**Six-axis arc-welding robot: product brief**

**Who needs it**
- Small and mid-sized fabricators who weld steel brackets and frames in mixed batches.
- We sell through dealers, who install, re-zero and repair it on the customer's floor with hand tools.

**What it is**
- A floor-mounted six-axis robot arm with its own wire feeder and MAG torch. Controller and welding source stand in a separate cabinet.

**Targets**
- Volume: 1,500 a year.
- Payload: 6 kg at the tool flange, torch included.
- Reach: 1,374 mm from the waist axis to the wrist's bend axis.
- Speeds: waist 170, shoulder and elbow 190, wrist roll 370, bend 375 and twist 600 degrees/s.
- Waist travel: at least 300 degrees.
- With the torch on: tilt through at least 80 degrees, turn at least 130 degrees each way.
- Repeatability: ±0.15 mm.
- Mass with feeder and torch: 190 kg at most.
- Base with its sockets: within 500 x 400 mm, to suit dealers' pedestals.
- Welding: 350 A at 60% duty, 1.2 mm wire.

**Must fit**
- Four M16 anchors on a 300 mm square.
- Tool flange to ISO 9409-1-40-4-M6.
- Ready-made 350 A torch cable with a 16 mm pin.
- Cabinet outputs: 200 V three-phase for servo motors, 24 V for brakes.

**Safety and environment**
- ISO 10218-1. Every axis holds when power fails; waist, shoulder and elbow have mechanical end stops.
- No arc voltage on the arm or on what is gripped in normal use.
- Indoors, 0 to 45 °C, with spatter and grinding dust.

**Cost**
- Works cost of arm, feeder and torch: 12,000 euros at most.

## Design

**What the arm has to hold**

The worst static case is the arm stretched out level with 6 kg at the flange. Reach is the sum of the waist offset, the lower arm and the line from elbow to wrist. I take 160 mm, 561 mm and a forearm of 640 mm that lies 130 mm above the elbow axis: 160 + 561 + √(640² + 130²) = 1,374 mm. A lower arm of a round 560 mm would fall 1 mm short.

A parallel link could drive the elbow from the shoulder. It would take the elbow's motor and reducer off the end of the lower arm, 7.3 kg x 9.81 x 0.56 m = 40 N m. It also adds bars and joints, with their play and their cost. I put the drive at the elbow and let the shoulder carry it. With the feeder up there too, I estimate 345 N m at the shoulder, to be confirmed on the first arm.

The feeder could stand on the floor, but then the torch cable would be several metres long and would drag the wire. On the elbow the cable is 730 mm between its kink guards. The price is about 6 kg x 9.81 x 0.7 m = 41 N m at the shoulder.

**Six drives, from the floor up**

A repeatability of ±0.15 mm at 1,374 mm is 0.006 degrees at the waist. I use cycloidal reducers for the three main axes and strain-wave units for the wrist, rather than ordinary planetary gears with their larger backlash.

- **Waist.** The cables must pass the axis over 300 degrees, so I want its middle free. The reducer is hollow, and the 750 W motor stands 110 mm aside, driving through 23 and 87 teeth. With 32.54:1 in the reducer that makes 123:1. The motor's 2.39 N m give 294, or 245 after losses. Gravity asks nothing here; the 735 N m peak is for acceleration.
- **Shoulder.** At 141:1 a 750 W motor would give 337 N m before losses, too little for 345. The 1,000 W motor's 3.18 N m give 448, or 390 after losses, and the reducer is rated at 412.
- **Elbow.** Fork, wrist and load are about 16 kg centred 0.7 m out, 110 N m, or about 130 with the housing and feeder. The drive gives 220 at 107.66:1.
- **Roll and bend.** The wrist itself takes about 3 N m, and I limit the load to 12 N m about the bend axis. The two 100 W drives give 19 and 18 N m.
- **Twist.** The torch set's 3 kg, taken as all 143 mm off the axis, would ask 4.2 N m; the reducer allows 7.

At the brief's speeds the motors turn at about 3,400 to 5,000 rpm. Bend and twist are then at their 5,000 rpm limit.

All three wrist motors could sit behind the elbow and drive through nested shafts. That puts bevel gears and their backlash in the wrist. I leave only the roll motor at the elbow. The bend motor lies across the fork and drives through a 1.6:1 toothed belt; the twist motor sits in the wrist body. Their wires wind in loose turns round the roll shaft.

That shaft is 36 mm of 7075 aluminium in an aluminium tube. A steel one would grow less: over 235 mm and 25 K the difference from the tube is about 0.06 mm, three times the 0.02 mm preload of the front bearing pair.

**Stopping an arm that overruns**

Each of the six joint motors has a spring-applied brake. At the waist, a nose under the turret meets a 20 mm pin of soft S355. The drive's peak puts 735 / 0.183 = 4 kN on it. I estimate that it yields right through near 15 kN and takes the stretched arm's 190 J by bending. It is then replaced. Shoulder and elbow meet polyurethane buffers.

**Getting 350 A to a moving torch**

350 A at 60% duty heats like 350 x √0.6 = 271 A. Five fine-stranded 16 mm² cores share that at 54 A each and bend more easily than one thick cable. With the motor leads and gas hose they lie in the base as a flat coil of a turn and a half, rise through the waist's 36 mm tube, and cross shoulder and elbow in guided loops.

From the feeder on I have a real choice. A hollow wrist would hide the torch cable and free the wrist, but needs larger hollow reducers at roll and twist. The cost aim decides for an outside cable. It cannot follow everything: one turn round the 102 mm collar would take π x (102 + 19) = 380 mm of the 730. With the torch on, the controller therefore keeps the bend between 30 and 120 degrees down, and roll plus twist within 150 degrees.

Arc voltage stops at laminate: a disc behind the torch bracket, a bush round the torch body, and the feeder's frame and knob. The feed motor's shaft is insulated too. A moulded cover encloses the power terminal. A shock sensor between bracket and torch reports a collision to the cabinet.

**What 1,500 a year allows**

Base and turret are grey iron, sand cast, because mass is cheap and useful there. The castings from the lower arm outward are A356, because each kilogram there loads the shoulder. Cored sand casting gives closed sections with room for cables. It asks for about 1.5 degrees of draft, 3 mm of stock on machined faces, and walls of about 12 mm in the base, 10 in the turret and 7 in the lower arm. Pressure-die tools of this size would not pay back. The smaller covers repeat often enough for gravity dies. Flat covers, the motor guard and the cable stays are laser-cut sheet. Motors, reducers, bearings and the torch cable are bought.

**Building and mending it**

Turret, waist reducer and base go together first, then the shoulder drive and lower arm, then the elbow with its drives. The forearm is built on the bench, with its harness wound on the open shaft. Wrist, feeder, arm harness and torch follow; most covers go on last.

For the dealer, the wrist harness has plugs behind the elbow cover, and the encoder cells sit behind a panel in the lower arm. Waist, shoulder and bend are zeroed with pins in holes. At elbow and roll, where marks judged by eye would be coarse, a 4 mm pin is laid across a notch in each part. The twist has only marks.

**Against the brief**

- Payload: missed for nearly any real 6 kg tool. Its centre must lie within 12 / (6 x 9.81) = 204 mm of the bend axis, and the flange's face is already 198 mm out. A 3 kg torch set may reach 408 mm. A tool that asks more than 12 N m needs stronger roll and bend drives, which add weight and cost at elbow and wrist. The shoulder has 390 - 345 = 45 N m in hand for them and the longer tool, by estimate, so its load must then be worked out again. How far from the flange is your heaviest tool's centre?
- Reach: met, 1,374 mm.
- Speeds: met by ratio, with 1% in hand at roll and nothing at bend and twist.
- Waist travel: met, 340 degrees.
- Torch movement: 90 degrees of tilt, and 150 each way shared by roll and twist. To be tested with the real cable. Only the controller enforces it, and the bare wrist's wider travel is lost with the torch on.
- Repeatability: to be tested.
- Mass: met by estimate, 170 kg.
- Base: met, 447 x 340 mm over the sockets.
- Anchors, tool flange, torch pin and cabinet supplies: met. Six screw pockets break into the flange's 25 mm recess, so tools should centre on its 50 mm spigot, which is whole.
- Welding current: cores sized for it; heating to be tested. Feed rolls and contact tip suit 1.2 mm wire.
- Arc voltage: missed at the feeder; insulation elsewhere to be tested. Knob and arm are insulated, but the feeder is open, and its rolls, lever and bare wire are live. A hinged insulating cover must enclose them, with a switch that cuts arc voltage and wire feed on opening; its shape, its hinge and its clearance to the arm have to be worked out.
- ISO 10218-1: brakes and stops are there; conformity and full-speed overruns are to be tested. That every axis holds without power is not shown yet: the shoulder's brake must hold 345 / 141 = 2.45 N m at the motor, and all six have to be checked against their data sheets before release.
- Temperature, spatter and dust: to be tested. The wrist has seals and gaskets.
- Hand-tool service: met for contact tip, feed rolls and belt, missed for the arm harness and for zeroing the twist. To change the arm harness, the robot must be lifted to reach its underside. Before anyone reaches under, it must stand on a bolted-down service frame, open below, whose strength has to be worked out. Zeroing by eye is coarse, so the twist needs a pin like the other five axes; the nose is only 2.5 mm thick over the shaft seal, and a seat for the pin has to be worked out.
- Volume: the processes suit it. Thin casting walls cannot feed the heavy bosses, so I prescribe risers or chills there.
- Cost: not costed; parts, castings and assembly must be priced against the 12,000 euros before release. The outside torch cable, catalogue drives and sand castings serve it.

The model that follows still lacks the feeder's cover, the service frame and the twist's pin, and the stronger roll and bend drives if your tool asks for them. They must all be ready before we release the robot to you; the drives wait first for your answer about the tool.

design.py (build123d, millimetres) builds the pieces and their assembly, and ends with product, the parts list, where each made piece names the folder of its shop programs. Its other words: bodies: what moves as one, the first standing still; joins: how the copies of a body hold; joints: a tree, each at 0 in the pose drawn; stops: copies that meet at the end of a range; couples: gears, screws, belts and cables; cables: drawn only; order: each copy with the way it comes from, and how far; show: about six seconds of the product at work; stands: false if it is held, hung or bolted down; mounted: what a wall, door or bench holds; yearly: how many are made in a year; spec: the ratings, loads, sizes and flows of such a product; drives: what moves each axis; tools: tool points with their payload; unit: two parts of one bought reducer or screw; harnesses: wires and cables with their ends, holds and runs, cut to length. Part 1 of 6:

FILE: design.py
"""Six-axis arc-welding robot, 6 kg, 1374 mm reach, with wire feeder and MAG torch."""

import math
from collections import namedtuple
from functools import cache

from build123d import *


# Each link has its own frame on its joint: X forward, Y to the robot's left, Z up.
X, Y, Z = Vector(1, 0, 0), Vector(0, 1, 0), Vector(0, 0, 1)


def seat(at, way, across=None):
    """The place whose Z points along way."""
    return Plane(origin=at, x_dir=across, z_dir=way).location


def spot(place, *at):
    return (place * Pos(*at)).position


def aim(place, way):
    return spot(place, *way) - place.position


def polar(radius, angle, u=0, v=0):
    return u + radius * math.cos(math.radians(angle)), v + radius * math.sin(math.radians(angle))


def bolt_circle(count, d, z, start=0):
    return [(*polar(d / 2, start + 360 * k / count), z) for k in range(count)]


class Screws(namedtuple("Screws", "size length grip way points kind", defaults=["ISO4762"])):
    """A set of screws: points lie under the heads, which face way; the thread begins after grip."""

    def on(self, place):
        return self._replace(way=aim(place, self.way), points=[spot(place, *p) for p in self.points])


# ---- Axes
SHOULDER_X, SHOULDER_Z = 160, 430
ARM_L, ROLL_Z, FOREARM_L = 561, 130, 640
TWIST_Z, FLANGE_X = 27, 192
POSE = {"waist": 0, "shoulder": 22, "elbow": 6, "roll": -7, "bend": 68, "twist": -90}
RANGE = {"waist": (-170, 170), "shoulder": (-90, 155), "elbow": (-85, 180), "roll": (-270, 270), "bend": (-130, 130), "twist": (-400, 400)}  # of the bare arm
# With the torch on, the controller stops the wrist before the torch cable winds round it: the bend stays within its two limits,
# and the angles of roll and twist, whichever way each turns, add up to TORCH_TURN at most
TORCH_BEND, TORCH_TURN = (30, 120), 150
FEEDER_SLOPE, FEEDER_SWING, TORCH_LEAN = 10, 12, 14

BASE = Rot(0, 0, -90)
ARM = BASE * Pos(SHOULDER_X, 0, SHOULDER_Z) * Rot(0, POSE["shoulder"], 0)
ELBOW = ARM * Pos(0, 0, ARM_L) * Rot(0, -POSE["elbow"], 0)
FORK = ELBOW * Pos(FOREARM_L, 0, ROLL_Z) * Rot(POSE["roll"], 0, 0)
WRIST = FORK * Rot(0, POSE["bend"], 0)
TOOL = WRIST * Pos(FLANGE_X, 0, TWIST_Z) * Rot(POSE["twist"], 0, 0)

# ---- Shop sizes
DRAFT, STOCK, LEAD_IN = 1.5, 3, 0.5
EDGE_BREAK = 0.3  # of the milled edges of the castings from base to forearm; it is cut but not drawn
PLAY, WIDE_PLAY = 0.04, 0.1  # of a turned pilot, and of a milled or wide one
TIGHT, SNUG, LIGHT = 0.015, 0.01, 0.004  # of a bearing's seat, a thin one's and a preloaded one's
SLIP, PRESS = 0.01, 0.05  # round a bearing's sliding ring; of a pin or shaft that is pressed in
RUBBER_GRIP = 0.5  # of a rubber sleeve or plug
RING_GAP = 1.6  # an O-ring of 2 between two faces, squeezed by a fifth
PITCH = {3: 0.5, 4: 0.7, 5: 0.8, 6: 1, 8: 1.25, 10: 1.5, 12: 1.75}
CLEARANCE = {3: 3.4, 4: 4.5, 5: 5.5, 6: 6.6, 8: 9, 10: 11}
HEAD = {3: 5.5, 4: 7, 5: 8.5, 6: 10, 8: 13, 10: 16}
CLINCH = {4: (5.4, 7.9, 2), 6: (8.7, 11, 4)}  # self-clinching nuts: hole, body, height
COUNTERBORE = {3: 6.5, 4: 7.6, 5: 9.5, 6: 11, 8: 14.5, 10: 17.5}
Plug = namedtuple("Plug", "d pitch length collar head key")
SMALL_PLUG, HUB_PLUG = Plug(10, 1, 8, 14, 3, 5), Plug(22, 1.5, 14, 27, 4, 10)  # DIN 908

# ---- Bought drives; Z runs from the motor toward the load, from the mounting face
Servo = namedtuple("Servo", "square corner flange stator brake encoder cap spigot step circle screw shaft reach lug", defaults=[14])
SERVO_1000 = Servo(130, 166, 12, 108, 40, 42, 100, 110, 6, 145, 8, 22, 45)
SERVO_750 = Servo(80, 104, 8, 88, 40, 20, 76, 70, 3, 90, 5, 19, 35)
SEALED_750 = SERVO_750._replace(lug=19)  # with M12 sockets, as it stands in the open
SERVO_100 = Servo(60, 78, 6, 40, 22, 22, 42, 50, 3, 70, 4, 8, 25)
KEY_W, KEY_L, KEY_DEPTH, SHAFT_FLAT = 6, 22, 3.5, 3.5
Cycloid = namedtuple("Cycloid", "flange_d flange body_d body out_d out back circle screw out_circle out_screw sleeve stem stem_end motor")
CYCLOID_42 = Cycloid(159, 18, 135, 36, 118, 43, 22, 147, 6, 90, 10, 36, 18, 28, 40)
CYCLOID_25 = Cycloid(133, 16, 113, 34, 94, 41, 21, 123, 5, 72, 8, 31, 15, 24, 36)
CASE_SPIGOT = 10
Wave = namedtuple("Wave", "flange_d flange body_d body out_d out pilot circle out_circle out_screw cam seal")
WAVE_17 = Wave(79, 10, 63, 30, 38, 33, 50, 71, 27, 5, 41, 55)
WAVE_14 = Wave(73, 8, 56, 27, 31, 30, 38, 65, 23, 4, 33, 46)
WAIST_RATIO, SHOULDER_RATIO, ELBOW_RATIO, ROLL_RATIO, BEND_RATIO, TWIST_RATIO = 32.54, 141, 107.66, 80, 50, 50


def motor_screws(m, length):
    return Screws(m.screw, length, m.flange, -Z, bolt_circle(4, m.circle, -m.flange, 45))


def case_screws(r, count, length, start=0, cap=0):
    return Screws(getattr(r, "screw", 4), length, r.flange + cap, Z, bolt_circle(count, r.circle, r.flange, start))


def output_screws(r, count, length, grip):
    return Screws(r.out_screw, length, grip, Z, bolt_circle(count, r.out_circle, r.out + grip))


# ---- Base: four M16 anchors on a 300 square
BASE_D, BASE_H, BASE_WALL, BASE_LIFT = 340, 148, 12, 6
FOOT_T, ANCHOR_PITCH, ANCHOR_D, JACK_PITCH = 20, 300, 18, 260
DECK_LOW, DECK_TOP, DECK_BOSS, DECK_CORE, WAIST_Z = 62, 76, 58, 42, 78
TUNNEL_X, TUNNEL_W, TUNNEL_H = -212, 208, 132
BOX_X, BOX_W, BOX_H, BOX_Z, BOX_T, BOX_FLANGE, GASKET_T = -257, 164, 94, 67, 2, 18, 1.5
BOX_SEAM, BOX_RELIEF = 0.5, 4.5  # the corners are closed with seam sealer, which is not drawn
GASKET_RIM, GASKET_WINDOW = (BOX_W + 2 * BOX_FLANGE, BOX_H + 4, 3), (BOX_W - 14, BOX_H - 14, 8)
BOX_FACE = TUNNEL_X - 1.2  # the gasket is squeezed by a fifth
BOX = seat((BOX_X, 0, BOX_Z), X, Y)
DRIVE_SOCKET, CONTROL_SOCKET = (-42, 0, 44, 46), (16, 0, 36, 38)  # across, up, shell, screw pitch
WELD_SOCKET, GAS_SOCKET = (59, -21, 22), (59, 18, 12)
FLOOR_PLATE_Z, FLOOR_PLATE_D, FLOOR_MOUTH = 12, 304, 266  # the harness's coil glides on it
CLIP_PAD_R, CLIP_PAD_Z, CLIP_PAD_ANGLES = 120, 56, (213, 225)  # the earth screw's and the clip's
BASE_CLIP = Rot(0, 0, CLIP_PAD_ANGLES[1]) * seat((CLIP_PAD_R, 0, CLIP_PAD_Z), -Z, Y)
EARTH_AT = Vector(*polar(CLIP_PAD_R, CLIP_PAD_ANGLES[0]), CLIP_PAD_Z)
EARTH_SCREW = Screws(5, 10, 1.6, -Z, [EARTH_AT - Z * 1.6])  # on a lock washer and the wire's ring terminal
BOX_EARTH = (-11, 34, 0)
FLOOR_SCREWS = Screws(5, 10, 2, -Z, bolt_circle(6, 290, FLOOR_PLATE_Z - 2, 30), "ISO7380")
BOX_SCREWS = Screws(5, 12, TUNNEL_X - BOX_FACE + BOX_T, -X, [(BOX_FACE - BOX_T, y, BOX_Z + z) for y in (-93, 93) for z in (-30, 30)])
SOCKET_SCREWS = Screws(4, 8, 3 + BOX_T, -Z, [(u + i * p / 2, v + j * p / 2, -3) for u, v, _, p in (DRIVE_SOCKET, CONTROL_SOCKET) for i in (-1, 1) for j in (-1, 1)])
# The waist's stop is a ductile pin, free in its well above the seat. It yields at 15 kN, over three times the drive's peak;
# the stretched arm's 190 J at full speed bend it by 20 degrees with less than 19 kN, and it is then renewed.
CRASH_PIN_R, CRASH_PIN_D, CRASH_PIN_Z, CRASH_SEAT_Z, CRASH_WELL = 183, 20, 76, 104, (24, 54)
CRASH_SLEEVE_D, CRASH_SLEEVE_L = 28, 13
ZERO_PIN_R, ZERO_PIN_ANGLE = 158, -108  # a 6 mm pin drops through the turret into the base
WAIST_ZERO = polar(ZERO_PIN_R, ZERO_PIN_ANGLE)

# ---- Waist drive: pinion, wheel and hollow cycloidal reducer of size 50
WAIST_OUT_D, WAIST_CASE_D, WAIST_FLANGE_D, WAIST_FLANGE_Z, WAIST_SEAT_Z, WAIST_TOP = 176, 182, 222, 108, 130, 146
MODULE, WHEEL_TEETH, PINION_TEETH, BACKLASH = 2, 87, 23, 0.08
WHEEL_Z, WHEEL_T, WHEEL_BORE, PINION_Z, PINION_T, PINION_L = 160, 14, 66, 159, 16, 32
WAIST_BEARING, WAIST_BALL, WAIST_BEARING_Z, WAIST_SEAL = (60, 78, 10), 5, 180, (48, 62, 7)  # the bearing is tight on the centre gear, which turns under the load, and slides into the turret
# The cable tube turns with the turret. Its arm carries the inner end of the harness's coil, so that the bundle bends in the base and is not twisted.
TUBE_D, TUBE_BORE, TUBE_LOW, TUBE_SEAT, TUBE_TOP, TUBE_COLLAR = 48, 36, 46, 200, 215, 71
COIL_ARM, COIL_ARM_T, COIL_CLIP_AT = Rot(0, 0, 80), 5, (29, 20)
COIL_DRUM_AT, COIL_DRUM_D, COIL_DRUM_H = (52, -37), 56, 25  # the coil winds onto it, not round the clip's edge
COIL_CLIP = COIL_ARM * seat((*COIL_CLIP_AT, TUBE_LOW - COIL_ARM_T), -Z, X)
COIL_DRUM = COIL_ARM * seat((*COIL_DRUM_AT, TUBE_LOW - COIL_ARM_T), -Z, X)
COIL_DRUM_SCREW = Screws(6, 20, 20 - COIL_ARM_T, Z, [(0, 0, 20 - COIL_ARM_T)])
COIL_ARM_SCREWS = Screws(3, 12, COIL_ARM_T, -Z, bolt_circle(2, (TUBE_D + TUBE_BORE) / 2, TUBE_LOW - COIL_ARM_T, 90))
PINION_AT, MOTOR_PAD_Z = polar(MODULE * (WHEEL_TEETH + PINION_TEETH) / 2, 155), 195
WAIST_MOTOR = seat((*PINION_AT, MOTOR_PAD_Z), -Z, -Y)
WAIST_OUT_SCREWS = Screws(10, 35, WAIST_Z - DECK_BOSS, -Z, bolt_circle(9, 123, DECK_BOSS, 10))
SUMP_D, DRAIN_R, DRAIN_Z = 84, 42, 70
WAIST_OUTLET = seat((0, 3 - BASE_D / 2, DRAIN_Z), -Y)  # the old grease leaves under the reducer
WAIST_CASE_SCREWS = Screws(10, 40, WAIST_SEAT_Z - WAIST_FLANGE_Z, -Z, bolt_circle(8, 204, WAIST_FLANGE_Z))
TUBE_SCREWS = Screws(4, 12, 5, -Z, bolt_circle(4, 62, TUBE_SEAT - 5, 45))
WHEEL_SCREWS = Screws(6, 16, 7.5, Z, bolt_circle(6, 86, 7.5))

# ---- Turret: below the shoulder ring
TURRET_R, TURRET_LOW, TURRET_TOP, TURRET_WALL = 195, 152, 284, 10
TOWER_RIGHT, TOWER_LEFT, TURRET_FLAT, COVER_SEAT = -20, 122, -131, 279
RING_R, RING_FACE, RING_SEAT, RING_BACK, CRADLE_R = 95, -43, -25, -12, 87
SLOPE_ANGLE, SLOPE_GAP = 24.4, 108  # the front right corner gives way to the arm at full reach down
SHOULDER_DRIVE = seat((SHOULDER_X, RING_SEAT, SHOULDER_Z), -Y, -X)
SHOULDER_MOTOR = SHOULDER_DRIVE * Pos(0, 0, -CYCLOID_42.motor)
ADAPTER_T = CYCLOID_42.motor - (RING_BACK - RING_SEAT)
ADAPTER_SCREWS = Screws(6, 35, ADAPTER_T - 3, -Z, bolt_circle(4, 152, 3, 22.5))
SHOULDER_PLUG = seat((-SERVO_1000.corner / 2, 0, ADAPTER_T / 2), -X)
GUARD_T, GUARD_FROM, GUARD_TO, GUARD_ANGLES = 2, -27, 129, (4, 16, 146)  # front edge at the ring, at the free end; rear edge
ZERO_FLAT, ZERO_R = SHOULDER_Z + 93, 112
EYE_BOLT, DECK_GROMMET = (-4, 40, 410), (20, 152, 277)
STOP_NOSE_X, STOP_NOSE_W, STOP_NOSE_H = (170, 194), 26, 15  # cast under the rim; it meets the stop pin's sleeve 1.5 degrees past the range
PIN_GAP = (54, -165)  # width and end of the gap in the turret's ledge, through which the stop pin is drawn
DOG_D, DOG_L, ELBOW_DOG_DEPTH = 20, 50, 22
MARK_W, MARK_L, MARK_T, NOTCH_W = 24, 12, 2, 4  # origin marks: a plate's V or a notch faces a notch in the next link
RING_MARK, BARREL_MARKS = 39, (8, -42)  # angles above the front
SHOULDER_MARK = Pos(SHOULDER_X, 0, SHOULDER_Z) * Rot(0, -RING_MARK, 0) * seat((RING_R - 1, RING_FACE, 0), X, -Z)
REAR_BUFFER = seat((-120, -58, COVER_SEAT), Z)
FRONT_BUFFER = Pos(SHOULDER_X, 0, SHOULDER_Z) * Rot(0, 90 - SLOPE_ANGLE, 0) * Pos(200, 0, -SLOPE_GAP) * Rot(DRAFT, 0, 0) * Pos(0, -58, 0)
TRANSPORT_HOLES = [(*polar(178, a), TURRET_LOW) for a in (-122, -104, -76, -58)]  # for the transport bracket
WAIST_INLET = seat((-66, -2, MOTOR_PAD_Z), Z)  # grease goes in above the reducer
COVER_SCREWS = Screws(5, 12, 5, Z, [(x, y, COVER_SEAT + 5) for x, y in ((-64, -28), (-166, -28), (-98, 115), (-134, 115))])
GUARD_SCREWS = [Screws(5, 10, GUARD_T, Z, [(0, 0, RING_R + GUARD_T)], "ISO7380").on(Pos(SHOULDER_X, -20, SHOULDER_Z) * Rot(0, a, 0)) for a in (67.5, 22.5, -22.5, -50)]
ZERO_SCREWS = Screws(5, 30, 22, Z, [(SHOULDER_X + x, -20, ZERO_FLAT + 22) for x in (-9, 9)])
ZERO_END = 40
ZERO_PLUG = Screws(8, 10, 0, Y, [(SHOULDER_X, ZERO_END, SHOULDER_Z + ZERO_R)])  # keeps the pin's hole clean

# ---- Cable drum beside the shoulder
PLATE_T, PLATE_HOLE, PLATE_WINDOW = 4, 130, (40, 243)
LID_Y, LID_DEPTH, SHELL = TURRET_FLAT - PLATE_T, 33, 4
GUIDE = seat((SHOULDER_X, LID_Y, SHOULDER_Z), -Y, X)
GUIDE_D, GUIDE_BORE, GUIDE_T, GUIDE_L, GUIDE_GAP = 152, 112, 5, 14, 2  # it reaches through plate and cowl, so that the harness touches neither edge
GUIDE_SCREWS = Screws(3, 6, 2, Z, bolt_circle(4, 142, 2, 12), "ISO7380")
PLATE_SCREWS = Screws(6, 12, PLATE_T, -Y, [(x, LID_Y, 262) for x in (-2, 84)])
BRIDGE_SCREWS = Screws(6, 16, PLATE_T + 2, -Y, [(x, LID_Y - 2, 204) for x in (22, 58)])
LID_SCREWS = Screws(4, 8, 4, -Y, [(x, LID_Y - 4, z) for x, z in (*(polar(86.5, a, SHOULDER_X, SHOULDER_Z) for a in (-33, 57, 147)), polar(59.5, 177, *PLATE_WINDOW), polar(59.5, -50, *PLATE_WINDOW))])
DRUM_CLIP = Pos(SHOULDER_X, LID_Y, SHOULDER_Z) * Rot(0, 32, 0) * seat((-20, 0, -165), -Y, -Z)

# ---- Lower arm: Z runs from the shoulder to the elbow; rows are (Z, Y, radius) of the two broad faces
ARM_R0, ARM_R1, ARM_WALL, ARM_PARTING = 89, 75, 7, -74
ARM_OUTER = [(-110, -91, 0), (60, -91, 1200), (285, -78, 2400), (480, -92, 1000), (650, -92, 0)]
ARM_INNER = [(-110, -47, 0), (50, -47, 500), (235, -18, 820), (535, -57, 400), (650, -57, 0)]
HUB_FACE, COWL_SEAT, TOP_FACE, OUTLET_SEAT = -50, -88, -60, -91
ARM_SHOULDER = seat((0, RING_SEAT, 0), -Y, -X)
ELBOW_SEAT = -33
ARM_ELBOW = seat((0, ELBOW_SEAT, ARM_L), -Y, -X)
HUB_PLUG_ROOM = HUB_PLUG.length + 2  # from the plug's seat to the reducer's carrier
GREASE_PORTS = [place * Pos(0, 0, r.out + HUB_PLUG_ROOM) for place, r in ((ARM_SHOULDER, CYCLOID_42), (ARM_ELBOW, CYCLOID_25))]
PANEL = Pos(0, -28, 318) * Rot(7.5, 0, 0) * seat((0, 0, 0), Y, -X)
PANEL_W, PANEL_H, PANEL_T = 100, 120, 3
PANEL_SCREWS = Screws(4, 10, PANEL_T, Z, [(x, y, PANEL_T) for x in (-43, 43) for y in (-52, 52)], "ISO7380")
SPARE_THREADS = [(-42, -45, 448), (-38, -28.5, 180), (-62, -27, 284), (18, -33.5, 140)]
ARM_PAD_Y, ARM_PAD_Z = -49, 461
PAD_THREADS = [(x, ARM_PAD_Y, ARM_PAD_Z) for x in (10, 30)]
BOARD = seat((0, -67, 318), Y, -X)
BOARD_W, BOARD_H, BOARD_T, CELL_ROWS = 62, 82, 1.6, (22, 3)
BOARD_SCREWS = Screws(3, 8, BOARD_T, Z, [(x, y, BOARD_T) for x in (-26, 26) for y in (-36, 36)])
COWL_DEPTH, COWL_R, COWL_NOSE = 40, 85, (178, 46)
COWL_SCREWS = Screws(4, 12, 5, -Y, [(x, COWL_SEAT - 5, z) for x, z in (polar(75, -40), polar(75, -140), (-57, 172), (57, 172))])
ARM_CLIP = seat((-20, -54, 180), -Y, -Z)
ARM_EARTH = ARM_CLIP * Pos(16, -4, 0)
ARM_EARTH_SCREW = EARTH_SCREW._replace(way=-Y, points=[spot(ARM_EARTH, 0, 0, EARTH_SCREW.grip)])
CONDUIT_OUTLET, WELD_OUTLET = seat((35, OUTLET_SEAT, 412), -Y, Z), seat((-32, OUTLET_SEAT, 436), -Y, Z)
CONDUIT_WAY, WELD_WAY, CONDUIT_D = aim(Rot(0, -30, 0), X), aim(Rot(0, -40, 0), X), 31  # NW23 conduit without its sleeve
OUTLET_SCREWS = Screws(4, 12, 4, -Y, [spot(place, u, v, 4) for place, w in ((CONDUIT_OUTLET, 27), (WELD_OUTLET, 17)) for u, v in ((-14, w), (-14, -w))])

# ---- Elbow housing
BARREL_D, BARREL_FROM, BARREL_TO, GUARD_BORE = 151, -58, 81, 137
HOUSING_BACK, HOUSING_FRONT, HOUSING_TOP = -55, 146, 207
HOUSING_LEFT, HOUSING_RIGHT, HOUSING_WAIST, LABEL_Y = 53, -56, -36.5, 62  # the rear is narrow on the right, to pass the arm
HOUSING_STEP, ROLL_WALL = 82, (90, 102)
STEP_CREST = 97  # above the dog the step leans forward, to clear the arm while the buffer gives
SEAT_BOSS_R = 44  # the wall round the roll motor's seat
ELBOW_DRIVE = seat((0, ELBOW_SEAT, 0), -Y, -X)
ELBOW_MOTOR = ELBOW_DRIVE * Pos(0, 0, -CYCLOID_25.motor)
ROLL_LINE = seat((0, 0, ROLL_Z), X, Y)
ROLL_MOTOR, ROLL_DRIVE = (ROLL_LINE * Pos(0, 0, x) for x in ROLL_WALL)
ELBOW_PLUG = seat((70, -15, -4), X)
CONDUIT_INLET = seat((116, HOUSING_RIGHT, 153), -Y)
ELBOW_DOG, ELBOW_BUFFER_D = seat((99, HOUSING_RIGHT, 91), -Y), 42  # the arm's flanks meet it just past both ends of the range
ELBOW_MARKS = [Rot(0, -a, 0) * seat((BARREL_D / 2 - 2.5, BARREL_FROM, 0), X, -Z) for a in BARREL_MARKS]
# Elbow and roll are zeroed with a 4 mm pin, 12 long, laid across a notch in each part; these notches are milled to H9
ELBOW_ZERO, ELBOW_ZERO_R, ZERO_SLOT = aim(Rot(0, -150, 0), X), 71, 8
LABEL_THREADS = [(x, LABEL_Y, z) for x in (-37, 51) for z in (90, 127)]
TIE_BAR_X, TIE_BAR_Y = HOUSING_BACK + 5, 20
TIE_BAR_SCREWS = Screws(4, 8, 2, -X, [(TIE_BAR_X - 2, TIE_BAR_Y + y, 86) for y in (-12, 4)], "ISO7380")
BACK_SCREWS = Screws(4, 10, 2, -X, [(HOUSING_BACK - 2, y, z) for y, z in ((-24, 84), (43, 84), (-20, 167))], "ISO7380")
STAY_T = 6
STAY_SCREWS = Screws(5, 16, 2 + STAY_T, -X, [(HOUSING_BACK - 2 - STAY_T, 46, z) for z in (146, 162)])
STAY_CLIP = seat((HOUSING_BACK - 2, 118, 146), X, Y)  # for a conduit that comes from the left; here it is empty

# ---- Forearm tube and roll shaft, along the roll line; rows are (radius, X)
TUBE_FLANGE, TUBE_FLANGE_X, TUBE_SPIGOT, TUBE_END = 104, 160, 90, 416
TUBE_SKIN = [(49, 166), (45, 200), (41, 260), (40.5, 310), (43, 370), (45.5, 419)]
ROLL_BEARING, ROLL_BEARING_X, ROLL_SEAL = (55, 72, 9), (375, 405), (62, 72, 6)  # back to back, their load centres 60 apart
ROLL_STACK_END = ROLL_BEARING_X[1] + ROLL_BEARING[2]
ROLL_PRELOAD, FIT_PRELOAD = 0.02, 0.04  # along the axis: what the pair is to have, and what the hub gives it, swollen by its pressed-in shaft
SPACER_RELIEF = FIT_PRELOAD - ROLL_PRELOAD  # the outer spacer is so much shorter than the inner
RETAINER_D, RETAINER_T = 92, 12
CLAMP_GAP = 0.4  # retainer and hub stop short of tube and fork, so their screws clamp the bearings' rings
GROMMET_L, COUPLING_ROOM = 27, 63
ROLL_GROMMET = Rot(0, 0, 45) * seat((0, 38, HOUSING_FRONT - 5), -Z)
SHAFT_D, SHAFT_NOSE, SHAFT_FROM, SHAFT_TO = 36, 25, 146, 417  # 21 kN m a radian, twice the reducer's stiffness
SHAFT_KEY_W, SHAFT_KEY_L = 6, 14
SHAFT_KEYS = [Pos(d / 2 - KEY_DEPTH, 0, z) for d, z in ((SHAFT_D, 155), (SHAFT_NOSE, 385))]
COUPLING_D, COUPLING_FLOOR, COUPLING_TO, COUPLING_SLIT, COUPLING_JAW = 56, 5, 164, 2, 145
COUPLING_SCREW = Screws(6, 20, 9, -X, [(-8, -22.5, 154)])
COUPLING_HATCH, HATCH_D = seat((-TUBE_FLANGE / 2, *COUPLING_SCREW.points[0][1:]), -X), 11
ROLL_OUT_SCREWS = output_screws(WAVE_17, 6, 12, COUPLING_FLOOR).on(Pos(0, 0, ROLL_WALL[1]))
HUB_FROM, HUB_TO, HUB_WIRE_WAY = 372, 432, (-22, 8)
HUB_TURN = Rot(0, 0, POSE["roll"])  # from its key to its holes: at this roll the coupling's screw faces the hatch
TUBE_DRAIN = Rot(0, 0, -68) * seat((41, 0, 280), X)
FOREARM_SCREWS = Screws(8, 30, TUBE_FLANGE_X - HOUSING_FRONT, Z, [(u, v, TUBE_FLANGE_X) for u in (-42, 42) for v in (-42, 42)])
RETAINER_SCREWS = Screws(4, 16, 7.5, Z, bolt_circle(6, 82, TUBE_END + 7.5, 30))

# ---- Wrist fork, its covers and the bend drive
FORK_R, FORK_L, FORK_Y, FORK_GAP, FORK_RELIEF, NECK_D, NECK_X = 50, 155, 50, 28, 43, 90, -211
FORK_LINE = seat((-FOREARM_L, 0, 0), X, Y)
FORK_WALL_X, BEND_MOTOR_X, MOTOR_PLATE_Y, MOTOR_PLATE_T = -189, -153.5, 44, 4
FORK_SEAT_X, FORK_RECESS_D, FORK_RECESS_W = -194, 32, 12  # the fork's screws sit in the motor's pocket
FORK_SCREWS = Screws(6, 25, FOREARM_L + FORK_SEAT_X - HUB_TO + CLAMP_GAP, Z, bolt_circle(4, 42, FOREARM_L + FORK_SEAT_X, 45))
FORK_HATCHES = [seat((-113 if z > 0 else -89, y, z), X) for y, z, _ in FORK_SCREWS.points]  # in the throat, for those screws and their driver
HATCH_WALL = 8
BEND_DRIVE, BEND_MOTOR = seat((0, 45, 0), -Y, X), seat((BEND_MOTOR_X, MOTOR_PLATE_Y, 0), Y, X)
BELT_PITCH, BELT_W, BELT_Y, SMALL_TEETH, LARGE_TEETH = 5, 9, 57.5, 15, 24  # HTD 405-5M-9
CAP_T, INPUT_BEARING, TAIL_BEARING, TRUNNION_BEARING = 5, (8, 19, 6), (5, 11, 5), (30, 42, 7)
INPUT_JOURNAL, TAIL_JOURNAL, CAM_TOP, TAIL_AT = (-10, -4), (11.8, 32.8), 12, 27.8  # along the bend shaft
TRUNNION, TRUNNION_D = seat((0, -FORK_Y, 0), -Y, X), 46
FORK_CLIP, TWIST_CLIP = seat((-142, -FORK_Y, -38), -Y, X), seat((-42, -FORK_Y, -15), -Y, -X)
POST_FOOT, POST_L, POST_STUD = 4, 65, 6  # a spacer on the bend axis, from the wrist body's wall out through the trunnion
POST_CLIP = Rot(0, -70, 0) * seat((0, POST_FOOT - POST_L, 0), -Y, X)
POST_SCREW = Screws(4, 8, 2, Z, [(0, 0, 2)])
BEND_ZERO = (27, -27)  # a 4 mm pin goes through the right cheek into the wrist body
BEND_CASE_SCREWS = Screws(4, 20, WAVE_17.flange + CAP_T - 2, -Z, bolt_circle(6, WAVE_17.circle, 2 - CAP_T, 30))
MOTOR_PLATE_SCREWS = Screws(4, 10, MOTOR_PLATE_T, Z, [(u, v, MOTOR_PLATE_T) for u in (-10, 12) for v in (-38, 38)])
TRUNNION_SCREWS = Screws(4, 12, 4, Z, bolt_circle(4, 56, 4, 45), "ISO7380")
SIDE_COVER_Y, SIDE_COVER_R, SIDE_PAD_Y = 74, 25, 78
SIDE_SCREWS = Screws(4, 10, 4, Y, [(x, FORK_Y + 4, z) for x, z in ((44.5, 0), (-44, 42), (-44, -42), (-199, 0))])
OTHER_SIDE = Rot(180, 0, 0)
SIDE_GASKET_T, SIDE_GAP = 1, 0.8  # the gasket is squeezed by a fifth
SIDE_WINDOW = [(38, 20, 10), (16, 44, 20), (-30, 44, 4), (-38, 36, 3), (-50, 36, 3), (-58, 44, 4), (-171, 44, 20), (-193, 20, 10)]
SIDE_WINDOW += [(x, -z, r) for x, z, r in SIDE_WINDOW[::-1]]
SIDE_COVER_SCREWS = SIDE_SCREWS._replace(length=12, grip=SIDE_SCREWS.grip + SIDE_GAP).on(Pos(0, SIDE_GAP, 0))

# ---- Wrist body, nose and tool flange
WRIST_R, WRIST_Y, WRIST_W, WRIST_BEVEL = 46, 26, 82, 17
COLLAR_D, COLLAR_FROM, COLLAR_X, NOSE_FLANGE_X, NOSE_END, NOSE_SPIGOT = 102, 117, 132, 139, 184, 85
TWIST_LINE = seat((0, 0, TWIST_Z), X, Y)
TWIST_MOTOR_X, TWIST_DRIVE_X, TWIST_SEAL = 136, 147, (55, 75, 8)
TWIST_MOTOR, TWIST_DRIVE = Pos(0, 0, TWIST_MOTOR_X) * Rot(0, 0, 180), Pos(0, 0, TWIST_DRIVE_X)
NOSE_SCREWS = Screws(4, 16, NOSE_FLANGE_X - COLLAR_X, Z, bolt_circle(8, 93, NOSE_FLANGE_X, 22.5))
FLANGE = seat((0, 0, 0), X, Y)
FLANGE_SPIGOT, FLANGE_RECESS, FLANGE_CIRCLE, FLANGE_FACE = 50, 25, 40, 6  # ISO 9409-1-40-4-M6
FLANGE_DOWEL = (0, FLANGE_CIRCLE / 2, FLANGE_FACE)
DISC_D, DISC_TOP, DISC_WASHER, BRACKET_D, BRACKET_TOP = 76, 20, 1.6, 80, 36
DISC_SCREWS = Screws(6, 16, 7, Z, bolt_circle(4, FLANGE_CIRCLE, FLANGE_FACE + 7, 45))
BRACKET_SCREWS = Screws(5, 20, 10, Z, bolt_circle(4, 64, DISC_TOP + 10, 45))
BRACKET_DOWEL = (0, -32, DISC_TOP)

# ---- Torch: Z runs up the torch from the clamp's underside, X toward the twist axis
TORCH = Pos(130, 0, 143) * Rot(0, TORCH_LEAN, 0) * seat((0, 0, 0), -X, -Z)
SENSOR_X, SENSOR_D, SENSOR_LOW, SENSOR_TOP = 52, 46, 8, 58  # the torch has room to yield by 10 degrees each way
CLAMP_H, CLAMP_W, BUSH_D, TORCH_D = 30, 42, 30, 24
NECK_TUBE, NECK_WALL, NECK_TOP, NECK_STRAIGHT, NECK_R, NECK_BEND, NECK_TAIL = 15, 2.5, 2, 180, 50, 31, 28
NECK_SLEEVE = 18
BODY_D, BODY_COLLAR, HANDLE_Z = 28, CLAMP_H + 3, 68
BODY_NOSE, FERRULE_LOW, FERRULE_SEAT, FERRULE_FLATS = -32, -40, -28, 18  # the flats clock the neck in the body's slot
TORCH_PIN, TORCH_PIN_D = seat((0, 0, CLAMP_H / 2), -Y), 5  # clocks body and bush in the clamp
SENSOR_PINS = [(SENSOR_X, v) for v in (-16, 16)]
NECK_END = Pos(NECK_R, 0, NECK_TOP - NECK_STRAIGHT) * Rot(0, -NECK_BEND, 0) * seat((-NECK_R, 0, -NECK_TAIL), -Z, X)
HOLDER_STUD, NECK_THREAD, NOZZLE_SEAT = 15, 18, 6
LUG_T, LUG_HOLES = 10, ((46, 64), (72, 52))
LUG_DOWELS, DOWEL_FLOAT = ((55, 66), (63, 48.5)), 0.3  # the torch arm takes the first in a hole, the second in a slot along their line
LUG_SCREWS = Screws(8, 20, LUG_T, -Y, [(x, -LUG_T, z) for x, z in LUG_HOLES])
SENSOR_TOP_SCREWS = Screws(5, 20, 12, Z, [(SENSOR_X + u, v, SENSOR_TOP + 12) for u, v, _ in bolt_circle(4, 32, 0, 45)])
SENSOR_LOW_SCREWS = Screws(5, 16, SENSOR_LOW, -Z, [(SENSOR_X + u, v, 0) for u, v, _ in bolt_circle(4, 32, 0, 45)], "ISO7380")
CLAMP_SCREWS = Screws(5, 25, 14, Y, [(-23, 13, z) for z in (8, 22)])

# ---- Wire feeder: on a hollow swivel in the elbow's sloping top; X runs along the wire
# It stands left of the lower arm and its motor ahead of it, so that the elbow reaches its stop at any swing.
SWIVEL = Pos(44, 12, 195.5) * Rot(0, -FEEDER_SLOPE, 0)
# A preloaded crossed-roller ring, which bears 170 N m; the feeder's weight and 50 N across the torch cable's end make 33.
SWIVEL_BEARING, SWIVEL_SUNK, SWIVEL_BORE, SWIVEL_TOP, PIVOT_D = (20, 70, 12), 5, 16, 14, 70
SWIVEL_FACE = SWIVEL_BEARING[2] - SWIVEL_SUNK
DRAG_RING = 64  # an O-ring between pivot and outer ring brakes the swing with some 3 N m
STOP_PLATE_T, INSULATOR_T = 5, 3
STOP_PIN_D, STOP_PIN_R, STOP_PIN_ANGLE, SWIVEL_BUFFER_D = 10, 54, 160, 24
STOP_PIN_AT, STOP_PLATE_TOP = polar(STOP_PIN_R, STOP_PIN_ANGLE), SWIVEL_TOP + STOP_PLATE_T
CHANNEL_T, CHANNEL_H, CHANNEL_X, CHANNEL_Y, CHANNEL_CUT = 4, 24, (-146, 134), (-62, 40), (40, -50)  # the right flange ends where the arm passes
PIVOT_AT = (-57, -30)
FEEDER = SWIVEL * Pos(-PIVOT_AT[0], -PIVOT_AT[1], STOP_PLATE_TOP + INSULATOR_T + CHANNEL_T)
WIRE_Z, ROLL_X, ROLL_D, KNOB_X, LEVER_PIN = 70, 36, 40, 105, (-22, 109)
FRAME_BACK, FRAME_FACE, FRAME_LEFT, FRAME_FROM, FRAME_TO, FRAME_TOP, CHEEK_T = -24, -10, 14, -44, 114, 89, 4
LEVER_TOP, SPRING_L, UPRIGHT_X, UPRIGHT_T = 107, 16, -124, 5
SCREW_BUSH_D, BUSH_COLLAR = 7, 3  # the bushes are a second barrier, after the frame, between arc voltage and the robot
SWIVEL_SCREWS = Screws(3, 14, 8.7, Z, bolt_circle(6, 57, 8.7 - SWIVEL_SUNK))
PIVOT_SCREWS = Screws(3, 10, 3.5, Z, bolt_circle(6, 28, SWIVEL_FACE + 3.5))
CHANNEL_SCREWS = Screws(5, 22, BUSH_COLLAR + 1 + CHANNEL_T + INSULATOR_T + STOP_PLATE_T, Z, [(*polar(25, a, *PIVOT_AT), BUSH_COLLAR + 1) for a in (-30, 90, 210)])
PIVOT_THREADS = CHANNEL_SCREWS.on(SWIVEL.inverse() * FEEDER)
FRAME_SCREWS = Screws(6, 20, CHANNEL_T, -Z, [(x, y, -CHANNEL_T) for x, y in ((-14, -17), (101, -14), (101, 4))], "ISO7380")
FEED_MOTOR_AT, GEARBOX_T = (100, 92), 24
FEED_MOTOR_SCREWS = Screws(5, 16, 8, Y, [(x, FRAME_BACK + 8, z) for x, z in (polar(27, a, ROLL_X, WIRE_Z - ROLL_D / 2) for a in (0, 90, 180))])
UPRIGHT_SCREWS = Screws(5, 8, UPRIGHT_T, Z, [(UPRIGHT_X + 22, y, UPRIGHT_T) for y in (-12, 12)])
VALVE = Pos(104, -42, 0)
VALVE_SCREWS = Screws(4, 10, CHANNEL_T, -Z, [(u, 0, -CHANNEL_T) for u in (-9, 9)], "ISO7380")
FEED_SOCKET = (ROLL_X + 6, FRAME_BACK - GEARBOX_T - 6, 40)
BLOCK_TO, BLOCK_Y, BLOCK_Z, BLOCK_SLIT, TORCH_PLUG_D = 136, (-19.5, 13), (25, 86), 2, 16  # the power block clamps the torch cable's pin
BLOCK_SCREWS = Screws(5, 30, 16, X, [(FRAME_TO + 16, y, 49) for y in (-13, 6)])
PLUG_CLAMP_SCREW = Screws(6, 20, 10 + BLOCK_SLIT / 2, Z, [((FRAME_TO + BLOCK_TO) / 2, -13, WIRE_Z + 10)])
POWER_AT, SENSE_AT, POWER_LUG_T = Vector(BLOCK_TO, -8, 34), Vector(BLOCK_TO, 8, 31), 3
POWER_SCREW = Screws(8, 20, POWER_LUG_T + 2, X, [POWER_AT + X * (POWER_LUG_T + 2)])  # on a conical washer and the cable's lug, whose barrel is sleeved
SENSE_SCREW = Screws(4, 8, 1, X, [SENSE_AT + X])
HOOD_Y, HOOD_Z, HOOD_T, HOOD_FOOT, HOOD_STEP, HOOD_TO, PLUG_NECK = (-23.5, 17), (22, 90), 2, 10, 47.5, 156, (22, 3)  # the cover over block, lug and screws
HOOD_R, HOOD_DRAFT = HOOD_T / 2, 3  # inside corners; the three notched walls, where the mould's halves shut on each other
HOOD_SCREWS = Screws(3, 8, HOOD_T, X, [(FRAME_TO + HOOD_T, y, 16) for y in (-18, -4)])
FUSE, FUSE_L, FUSE_D = Pos(66, 24, 0), 44, 12
FUSE_SCREW = Screws(4, 6, 2, Z, [(0, -12, 2)])
LEAD_STAY_T = 5
LEAD_STAY_SCREWS = Screws(5, 10, CHANNEL_T, -Z, [(127, y, -CHANNEL_T) for y in (-46, -16)])
LEAD_CLIP = seat((144, -122, LEAD_STAY_T), Z, Y)  # takes the welding lead's pull off its lug
FEEDER_CLIP = seat((-6, -44, 0), Z, X)


# ---------------------------------------------------------------- outlines and features

MACHINED = []  # the machined features of the pieces built so far: the programs are worked out from them


def level(z):
    return Plane.XY.offset(z)


def side(y):
    """Sketch plane in X and Z."""
    return Plane.XZ.offset(-y)


def front(x):
    """Sketch plane in Y and Z."""
    return Plane.YZ.offset(x)


def outline(*corners):
    """A polygon through (u, v) or (u, v, corner radius)."""
    face = Face(Wire.make_polygon([c[:2] for c in corners]))
    for u, v, radius in (c for c in corners if len(c) > 2 and c[2] > 0):
        face = face.fillet_2d(radius, [min(face.vertices(), key=lambda p: math.hypot(p.X - u, p.Y - v))])
    return face


def oblong(u0, v0, u1, v1, radius=0):
    return outline((u0, v0, radius), (u1, v0, radius), (u1, v1, radius), (u0, v1, radius))


def square(width, radius=0, u=0, v=0, height=None):
    height = height or width
    return oblong(u - width / 2, v - height / 2, u + width / 2, v + height / 2, radius)


def disc(d, u=0, v=0, bore=0):
    rim, *hole = (Wire.make_circle(size / 2, Plane((u, v, 0))) for size in (d, bore) if size)
    return Face(rim, hole)


def hull(*circles):
    """The taut outline round circles (u, v, radius), listed anticlockwise."""
    pairs = list(zip(circles, circles[1:] + circles[:1]))
    turns = [math.degrees(math.atan2(b[1] - a[1], b[0] - a[0]) - math.acos((a[2] - b[2]) / math.dist(a[:2], b[:2]))) for a, b in pairs]
    edges = []
    for k, (a, b) in enumerate(pairs):
        start, sweep_angle = turns[k - 1], (turns[k] - turns[k - 1]) % 360
        edges.append(Edge.make_three_point_arc(*(polar(a[2], start + f * sweep_angle, *a[:2]) for f in (0, 0.5, 1))))
        edges.append(Edge.make_line(polar(a[2], turns[k], *a[:2]), polar(b[2], turns[k], *b[:2])))
    return Face(Wire(edges))


def sector(inner, outer, start, end, u=0, v=0):
    arcs = [[polar(r, a, u, v) for a in (start, (start + end) / 2, end)] for r in (inner, outer)]
    return Face(Wire([*(Edge.make_three_point_arc(*a) for a in arcs), *(Edge.make_line(arcs[0][k], arcs[1][k]) for k in (0, 2))]))


def arc_slot(radius, width, start, end, u=0, v=0):
    """A curved slot with round ends, between the angles of their centres."""
    arcs = [[polar(r, a, u, v) for a in (start, (start + end) / 2, end)] for r in (radius - width / 2, radius + width / 2)]
    caps = [(arcs[0][k], polar(width / 2, a + turn, *polar(radius, a, u, v)), arcs[1][k]) for k, a, turn in ((0, start, -90), (2, end, 90))]
    return Face(Wire([Edge.make_three_point_arc(*a) for a in arcs + caps]))


def ends_of(solid, way):
    flat = [f for f in solid.faces() if f.is_planar and abs(f.normal_at().dot(way)) > 0.9999]
    return sorted(flat, key=lambda f: f.center().dot(way))


def slab(face, way, length, edge=0):
    """A straight extrusion, both rims rounded."""
    solid = Solid.extrude(face, way * length)
    return solid.fillet(edge, [e for f in ends_of(solid, way) for e in f.edges()]) if edge else solid


def drawn(face, way, length, edge=0, angle=DRAFT):
    """An extrusion with draft, its far rim rounded."""
    solid = Solid.extrude(face, way * length)
    walls = [f for f in solid.faces() if abs(f.normal_at().dot(way)) < 0.01]
    solid = solid.draft(walls, Plane(face.center(), z_dir=way), angle)
    return solid.fillet(edge, ends_of(solid, way)[-1].edges()) if edge else solid


def rod(d, at, way, length):
    return Solid.make_cylinder(d / 2, length, Plane(at, z_dir=way))


def ruled(*faces):
    return Solid.make_loft([f.outer_wire() for f in faces], ruled=True)


def spun(*corners):
    """A solid about Z through (radius, z) or (radius, z, corner radius)."""
    return Solid.revolve(Plane.XZ * outline(*corners), 360, Axis.Z)


def cut(*solids):
    add(list(solids), mode=Mode.SUBTRACT)


def turned(*corners):
    """A turned body through (diameter, z) or (diameter, z, chamfer)."""
    points, profile = [Vector(c[0] / 2, c[1]) for c in corners], []
    for k, (p, c) in enumerate(zip(points, corners)):
        beside = (points[k - 1], points[(k + 1) % len(points)])
        profile += [p + (q - p).normalized() * c[2] for q in beside] if len(c) > 2 else [p]
    MACHINED.append({"kind": "turn", "profile": [(p.X, p.Y) for p in profile]})
    revolve(Plane.XZ * outline(*MACHINED[-1]["profile"]), Axis.Z)


def milled(floor, way, height):
    """Clears all that stands on the floor."""
    MACHINED.append({"kind": "mill", "floor": floor, "way": way, "height": height})
    extrude(floor, height, dir=way, mode=Mode.SUBTRACT)


def faced(at, way, d, height=STOCK + 1, bore=0):
    milled(Plane(at, z_dir=way) * disc(d, bore=bore), way, height)


def back_faced(at, way, d, through):
    """A face on the far side of a wall, cut through the bore in it."""
    MACHINED.append({"kind": "back", "points": [Vector(at)], "way": way, "d": d, "through": through})
    cut(rod(d, at, -way, STOCK))


def bored(at, way, d, depth):
    """An H7 seat with a lead-in."""
    MACHINED.append({"kind": "bore", "points": [Vector(at)], "way": way, "d": d, "depth": depth})
    cut(seat(at, way) * spun((0, -depth), (d / 2, -depth), (d / 2, -LEAD_IN), (d / 2 + LEAD_IN, 0), (0, 0)))


def drilled(points, way, d, depth, kind="drill"):
    MACHINED.append({"kind": kind, "points": [Vector(p) for p in points], "way": way, "d": d, "depth": depth})
    cut(*(rod(d, p, -way, depth) for p in points))


def reamed(points, way, d, depth):
    drilled(points, way, d - 0.2, depth + 1)
    drilled(points, way, d, depth, "ream")


def slotted(at, way, along, width, travel, depth):
    """A close slot, in which a dowel floats by the travel each way."""
    floor = seat(at - way * depth, way, along) * hull((-travel, 0, width / 2), (travel, 0, width / 2))
    MACHINED.append({"kind": "slot", "floor": floor, "way": way, "height": depth, "width": width})
    extrude(floor, depth, dir=way, mode=Mode.SUBTRACT)


def tapped(points, way, size, depth, pitch=None):
    pitch = pitch or PITCH[size]
    core, pilot = round(size - pitch, 1), depth + 2.5 * pitch
    points = [Vector(p) for p in points]
    MACHINED.append({"kind": "tap", "points": points, "way": way, "d": size, "depth": depth, "pitch": pitch, "core": core, "pilot": pilot})
    hole = spun((0, 0), (size / 2, 0), (size / 2, -depth), (core / 2, -depth), (core / 2, -pilot), (0, -pilot))
    cut(*(seat(p, way) * hole for p in points))


def notched(at, out, way, length):
    """An origin mark: a round-ended notch that opens along out, its floor at the point."""
    milled(Plane(at, x_dir=out, z_dir=way) * hull((NOTCH_W / 2, 0, NOTCH_W / 2), (12, 0, NOTCH_W / 2)), way, length)


def mark_seat(place):
    """The flat on a rim for a mark plate."""
    milled(place * (side(MARK_L + 0.5) * oblong(-MARK_W - 2, 0, MARK_W + 2, 24)), aim(place, -Y), MARK_L + STOCK + 1)


def holes_for(screws, sunk=0, skip=0):
    """Clearance holes, with the heads sunk so deep; skip is what lies between the heads and this piece."""
    if sunk:
        drilled([Vector(p) + screws.way * sunk for p in screws.points], screws.way, COUNTERBORE[screws.size], sunk, "counterbore")
    drilled([Vector(p) - screws.way * skip for p in screws.points], screws.way, CLEARANCE[screws.size], screws.grip - skip, "through")


def thread_depth(screws):
    return math.ceil(screws.length - screws.grip + 2 * PITCH[screws.size])


def threads_for(screws, depth=None):
    tapped([Vector(p) - screws.way * screws.grip for p in screws.points], screws.way, screws.size, depth or thread_depth(screws))


def port_for(plug, depth):
    tapped([plug.position], aim(plug, Z), SMALL_PLUG.d, depth, SMALL_PLUG.pitch)


def bent_strip(thickness, radius, *path):
    """The section of bent sheet that lies to the left of the path."""
    points = [Vector(p) for p in path]
    ways = [(b - a).normalized() for a, b in zip(points, points[1:])]
    near, far = [], []
    for p, before, after in zip(points, ways[:1] + ways, ways + ways[-1:]):
        turn, left = before.cross(after).Z, Z.cross(before + after) / (1 + before.dot(after))
        q = p + left * thickness
        near.append((p.X, p.Y, (radius + thickness * (turn > 0)) * (abs(turn) > 1e-6)))
        far.append((q.X, q.Y, (radius + thickness * (turn < 0)) * (abs(turn) > 1e-6)))
    return outline(*near, *far[::-1])


def involute_gear(teeth):
    """A 20 degree spur gear with a tooth on +X."""
    pitch = MODULE * teeth / 2
    base, tip, root = pitch * math.cos(math.radians(20)), pitch + MODULE, pitch - 1.25 * MODULE

    def half(r):
        roll = [math.tan(a) - a for a in (math.radians(20), math.acos(min(base / r, 1)))]
        return math.degrees((math.pi * MODULE / 2 - BACKLASH) / (2 * pitch) + roll[0] - roll[1])

    radii, edges = [root + (tip - root) * k / 6 for k in range(7)], []
    for k in range(teeth):
        mid, step = 360 * k / teeth, 360 / teeth
        edges.append(Edge.make_spline([Vector(polar(r, mid - half(r))) for r in radii]))
        edges.append(Edge.make_three_point_arc(*(polar(tip, mid + f * half(tip)) for f in (-1, 0, 1))))
        edges.append(Edge.make_spline([Vector(polar(r, mid + half(r))) for r in radii[::-1]]))
        edges.append(Edge.make_three_point_arc(*(polar(root, a) for a in (mid + half(root), mid + step / 2, mid + step - half(root)))))
    return Face(Wire(edges))

# ---------------------------------------------------------------- castings: skin, cored room, machining

@cache
def base_skin():
    half = BASE_D / 2
    feet = [oblong(x0, s * 90, x1, s * half, 12) for x0, x1 in ((56, half), (-half, -90)) for s in (-1, 1)]
    with BuildPart() as skin:
        add(drawn(level(BASE_LIFT) * disc(BASE_D), Z, BASE_H - BASE_LIFT, 3))
        add(drawn(level(BASE_LIFT) * oblong(TUNNEL_X - 5.5, -TUNNEL_W / 2, -90, TUNNEL_W / 2, 5), Z, TUNNEL_H + 2 - BASE_LIFT, 2.5, 1.1))
        fillet([e for e in skin.edges(Select.NEW) if e.center().Z > 2 * BASE_LIFT], 2)
        add([drawn(level(BASE_LIFT) * f, Z, FOOT_T + 2 - BASE_LIFT, 3) for f in feet])
        fillet([e for e in skin.edges(Select.NEW) if e.center().Z > BASE_LIFT + 1], 2.5)
        add([drawn(level(BASE_LIFT) * f, -Z, BASE_LIFT + STOCK) for f in feet])
        inside = half - BASE_WALL
        cut(spun((0, WAIST_Z + STOCK), (82, WAIST_Z + STOCK, 3), (85, WAIST_Z + 8), (96, WAIST_Z + 8), (99, DECK_TOP, 4),
                 (inside - 3, DECK_TOP, 8), (inside, BASE_H + 1), (0, BASE_H + 1)))
        add(drawn(level(DECK_TOP - 1) * oblong(-11, -inside - 4, 11, -90, 3), Z, 7, 2.5))
        add(Rot(0, 0, ZERO_PIN_ANGLE) * drawn(level(DECK_TOP - 1) * square(16, 4, ZERO_PIN_R, 0, 22), Z, BASE_H + 1 - DECK_TOP))
    return skin.part


@cache
def base_room():
    inside, recess, ledge = BASE_D / 2 - BASE_WALL, FLOOR_PLATE_D / 2 - 1, FLOOR_PLATE_Z - STOCK
    with BuildPart() as room:
        add(slab(front(TUNNEL_X - 12) * square(BOX_W - 16, 10, 0, BOX_Z, BOX_H - 16), X, 100))
        cut(slab(level(DECK_LOW - 1) * disc(BASE_D - 2), Z, 80, 8))
        cut(slab(level(CRASH_PIN_Z) * oblong(-CRASH_PIN_R - 24, -34, -150, 34, 16), Z, 45, 4))
        add(spun((0, -8), (recess, -8), (recess, ledge), (FLOOR_MOUTH / 2, ledge), (FLOOR_MOUTH / 2, FLOOR_PLATE_Z + 3, 3), (FLOOR_MOUTH / 2 + 8, 22, 3), (inside - 1, 22, 6),
                 (inside - 1, DECK_LOW, 6), (80, DECK_LOW, 4), (77, DECK_BOSS - STOCK), (DECK_CORE / 2, DECK_BOSS - STOCK), (DECK_CORE / 2, WAIST_Z + 10), (0, WAIST_Z + 10)))
        cut(drawn(level(DECK_LOW + 1) * arc_slot(CLIP_PAD_R, 18, *CLIP_PAD_ANGLES), -Z, DECK_LOW + 3 - CLIP_PAD_Z))
    return room.part


def make_base():
    corners = [(i, j) for i in (-0.5, 0.5) for j in (-0.5, 0.5)]
    with BuildPart() as base:
        add(base_skin())
        cut(base_room())
        for s in (-1, 1):
            milled(level(0) * oblong(-190, s * 75, 190, s * 190), -Z, STOCK + 1)
        drilled([(i * ANCHOR_PITCH, j * ANCHOR_PITCH, 0) for i, j in corners], -Z, ANCHOR_D, FOOT_T + 3)
        tapped([(i * JACK_PITCH, j * ANCHOR_PITCH, 0) for i, j in corners], -Z, 10, FOOT_T + 6)
        faced((0, 0, FLOOR_PLATE_Z), -Z, FLOOR_PLATE_D + 4, FLOOR_PLATE_Z, FLOOR_MOUTH - 40)
        faced((0, 0, DECK_BOSS), -Z, 164)
        bored((0, 0, DECK_BOSS), -Z, *WAIST_SEAL[1:])
        milled(level(CLIP_PAD_Z) * arc_slot(CLIP_PAD_R, 22, *CLIP_PAD_ANGLES), -Z, STOCK)
        tapped([BASE_CLIP.position], -Z, 6, 12)
        threads_for(EARTH_SCREW)
        threads_for(FLOOR_SCREWS, 12)
        for i, j in corners:
            faced((i * ANCHOR_PITCH, j * ANCHOR_PITCH, FOOT_T), Z, 28)
        faced((0, 0, WAIST_Z + 5), Z, 206, bore=150)
        bored((0, 0, WAIST_Z + 5), Z, WAIST_OUT_D, 5)
        faced((0, 0, DECK_BOSS + WAIST_SEAL[2] - 1), Z, TUBE_D + 4, WAIST_Z - DECK_BOSS - WAIST_SEAL[2] + 1)
        holes_for(WAIST_OUT_SCREWS)
        faced((0, 0, WAIST_Z - 3), Z, SUMP_D, 3)
        drilled([(0, -DRAIN_R, WAIST_Z)], Z, 8, WAIST_Z - DRAIN_Z + 5, "counterbore")
        milled(level(CRASH_SEAT_Z) * square(CRASH_WELL[0], 8.5, -CRASH_PIN_R, 0, CRASH_WELL[1]), Z, TUNNEL_H + 4 - CRASH_SEAT_Z)
        bored((-CRASH_PIN_R, 0, CRASH_SEAT_Z), Z, CRASH_PIN_D, CRASH_SEAT_Z - CRASH_PIN_Z + 1)
        reamed([(*WAIST_ZERO, BASE_H)], Z, 6, 10)
        milled(front(TUNNEL_X) * oblong(-125, -15, 125, 155), -X, 7)
        threads_for(BOX_SCREWS)
        drilled([spot(WAIST_OUTLET, 0, 0, 2)], -Y, SMALL_PLUG.collar + 3, 2, "counterbore")
        drilled([WAIST_OUTLET.position], -Y, SMALL_PLUG.d - SMALL_PLUG.pitch, -WAIST_OUTLET.position.Y - DRAIN_R, "blind")
        port_for(WAIST_OUTLET, 11)
    return base.part


def turret_body(wall):
    """Drum and tower, less the wall."""
    lean = math.radians(SLOPE_ANGLE)
    low, top = TURRET_LOW + wall, TURRET_TOP - wall * 1.4

    def slope(z):
        return SHOULDER_X - (SLOPE_GAP + wall * 1.4) / math.cos(lean) + (SHOULDER_Z - z) * math.tan(lean), z

    if wall:
        tower = outline((-12, 200), (260, 200), (260, 380, 8), (150, 380), (100, 440, 8), (70, 440, 8), (20, 384, 6), (-12, 384, 8))
    else:
        tower = outline((-22, 200), (270, 200), (270, 392), (150, 392), (110, 498), (17, 413, 6), (-22, 413, 9))
    with BuildPart() as upright:
        add([drawn(side(0) * tower, Y, TOWER_LEFT - wall, 4), drawn(side(0) * tower, -Y, -TOWER_RIGHT - wall, 4)])
        add(Rot(0, 0, 180) * spun((0, 210), (190 - wall, 210), (290 - wall, 520), (0, 520)), mode=Mode.INTERSECT)
    with BuildPart() as body:
        add(drawn(side(0) * oblong(-220, 120, 220, top), Y, 200))
        add(drawn(side(0) * oblong(-220, 120, 220, top), -Y, -TOWER_RIGHT - wall))
        add(drawn(side(0) * outline((-220, 120), slope(120), (*slope(top), 20), (-220, top)), -Y, 200))
        flat = TURRET_FLAT - STOCK + wall * 1.4
        cut(slab(front(-230) * outline((flat, 169 - 2 * wall, 4), (flat, 300), (-210, 300), (-210, 165 - 2 * wall)), X, 460))
        add(Rot(0, 0, 180) * spun((0, low), (TURRET_R - wall, low, wall / 2), (TURRET_R - wall, top + 1, 9), (0, top + 1)), mode=Mode.INTERSECT)
        add(upright.part)
        if not wall:
            fillet(body.edges(Select.NEW), 3)
    return body.part


@cache
def turret_skin():
    with BuildPart() as skin:
        add(turret_body(0))
        add(drawn(side(0) * disc(2 * (RING_R + STOCK), SHOULDER_X, SHOULDER_Z), -Y, STOCK - RING_FACE))
        cut(slab(side(RING_BACK + STOCK) * sector(60, 110, -20, 159, SHOULDER_X, SHOULDER_Z), Y, 150))
        cut(slab(front(SHOULDER_X) * outline((16, 396), (131, 345), (131, 396)), X, 120))
        cut(rod(2 * CRADLE_R, (SHOULDER_X, RING_BACK + STOCK, SHOULDER_Z), Y, 150))
        add(slab(side(TOWER_LEFT - 13) * outline((-10, 275), (-10, 350), (-90, 275)), Y, 10))
        add(spun((0, WAIST_SEAT_Z - STOCK), (113, WAIST_SEAT_Z - STOCK), (113, TURRET_LOW - 4), (118, TURRET_LOW + 1), (0, TURRET_LOW + 1)))
        add(drawn(level(TURRET_LOW + 1) * disc(76, *PINION_AT), -Z, 13, 5))
        add(drawn(level(TURRET_LOW + 1) * oblong(STOP_NOSE_X[0], -STOP_NOSE_W / 2, STOP_NOSE_X[1], STOP_NOSE_W / 2, 3), -Z, STOP_NOSE_H + 1, 2))
    return skin.part
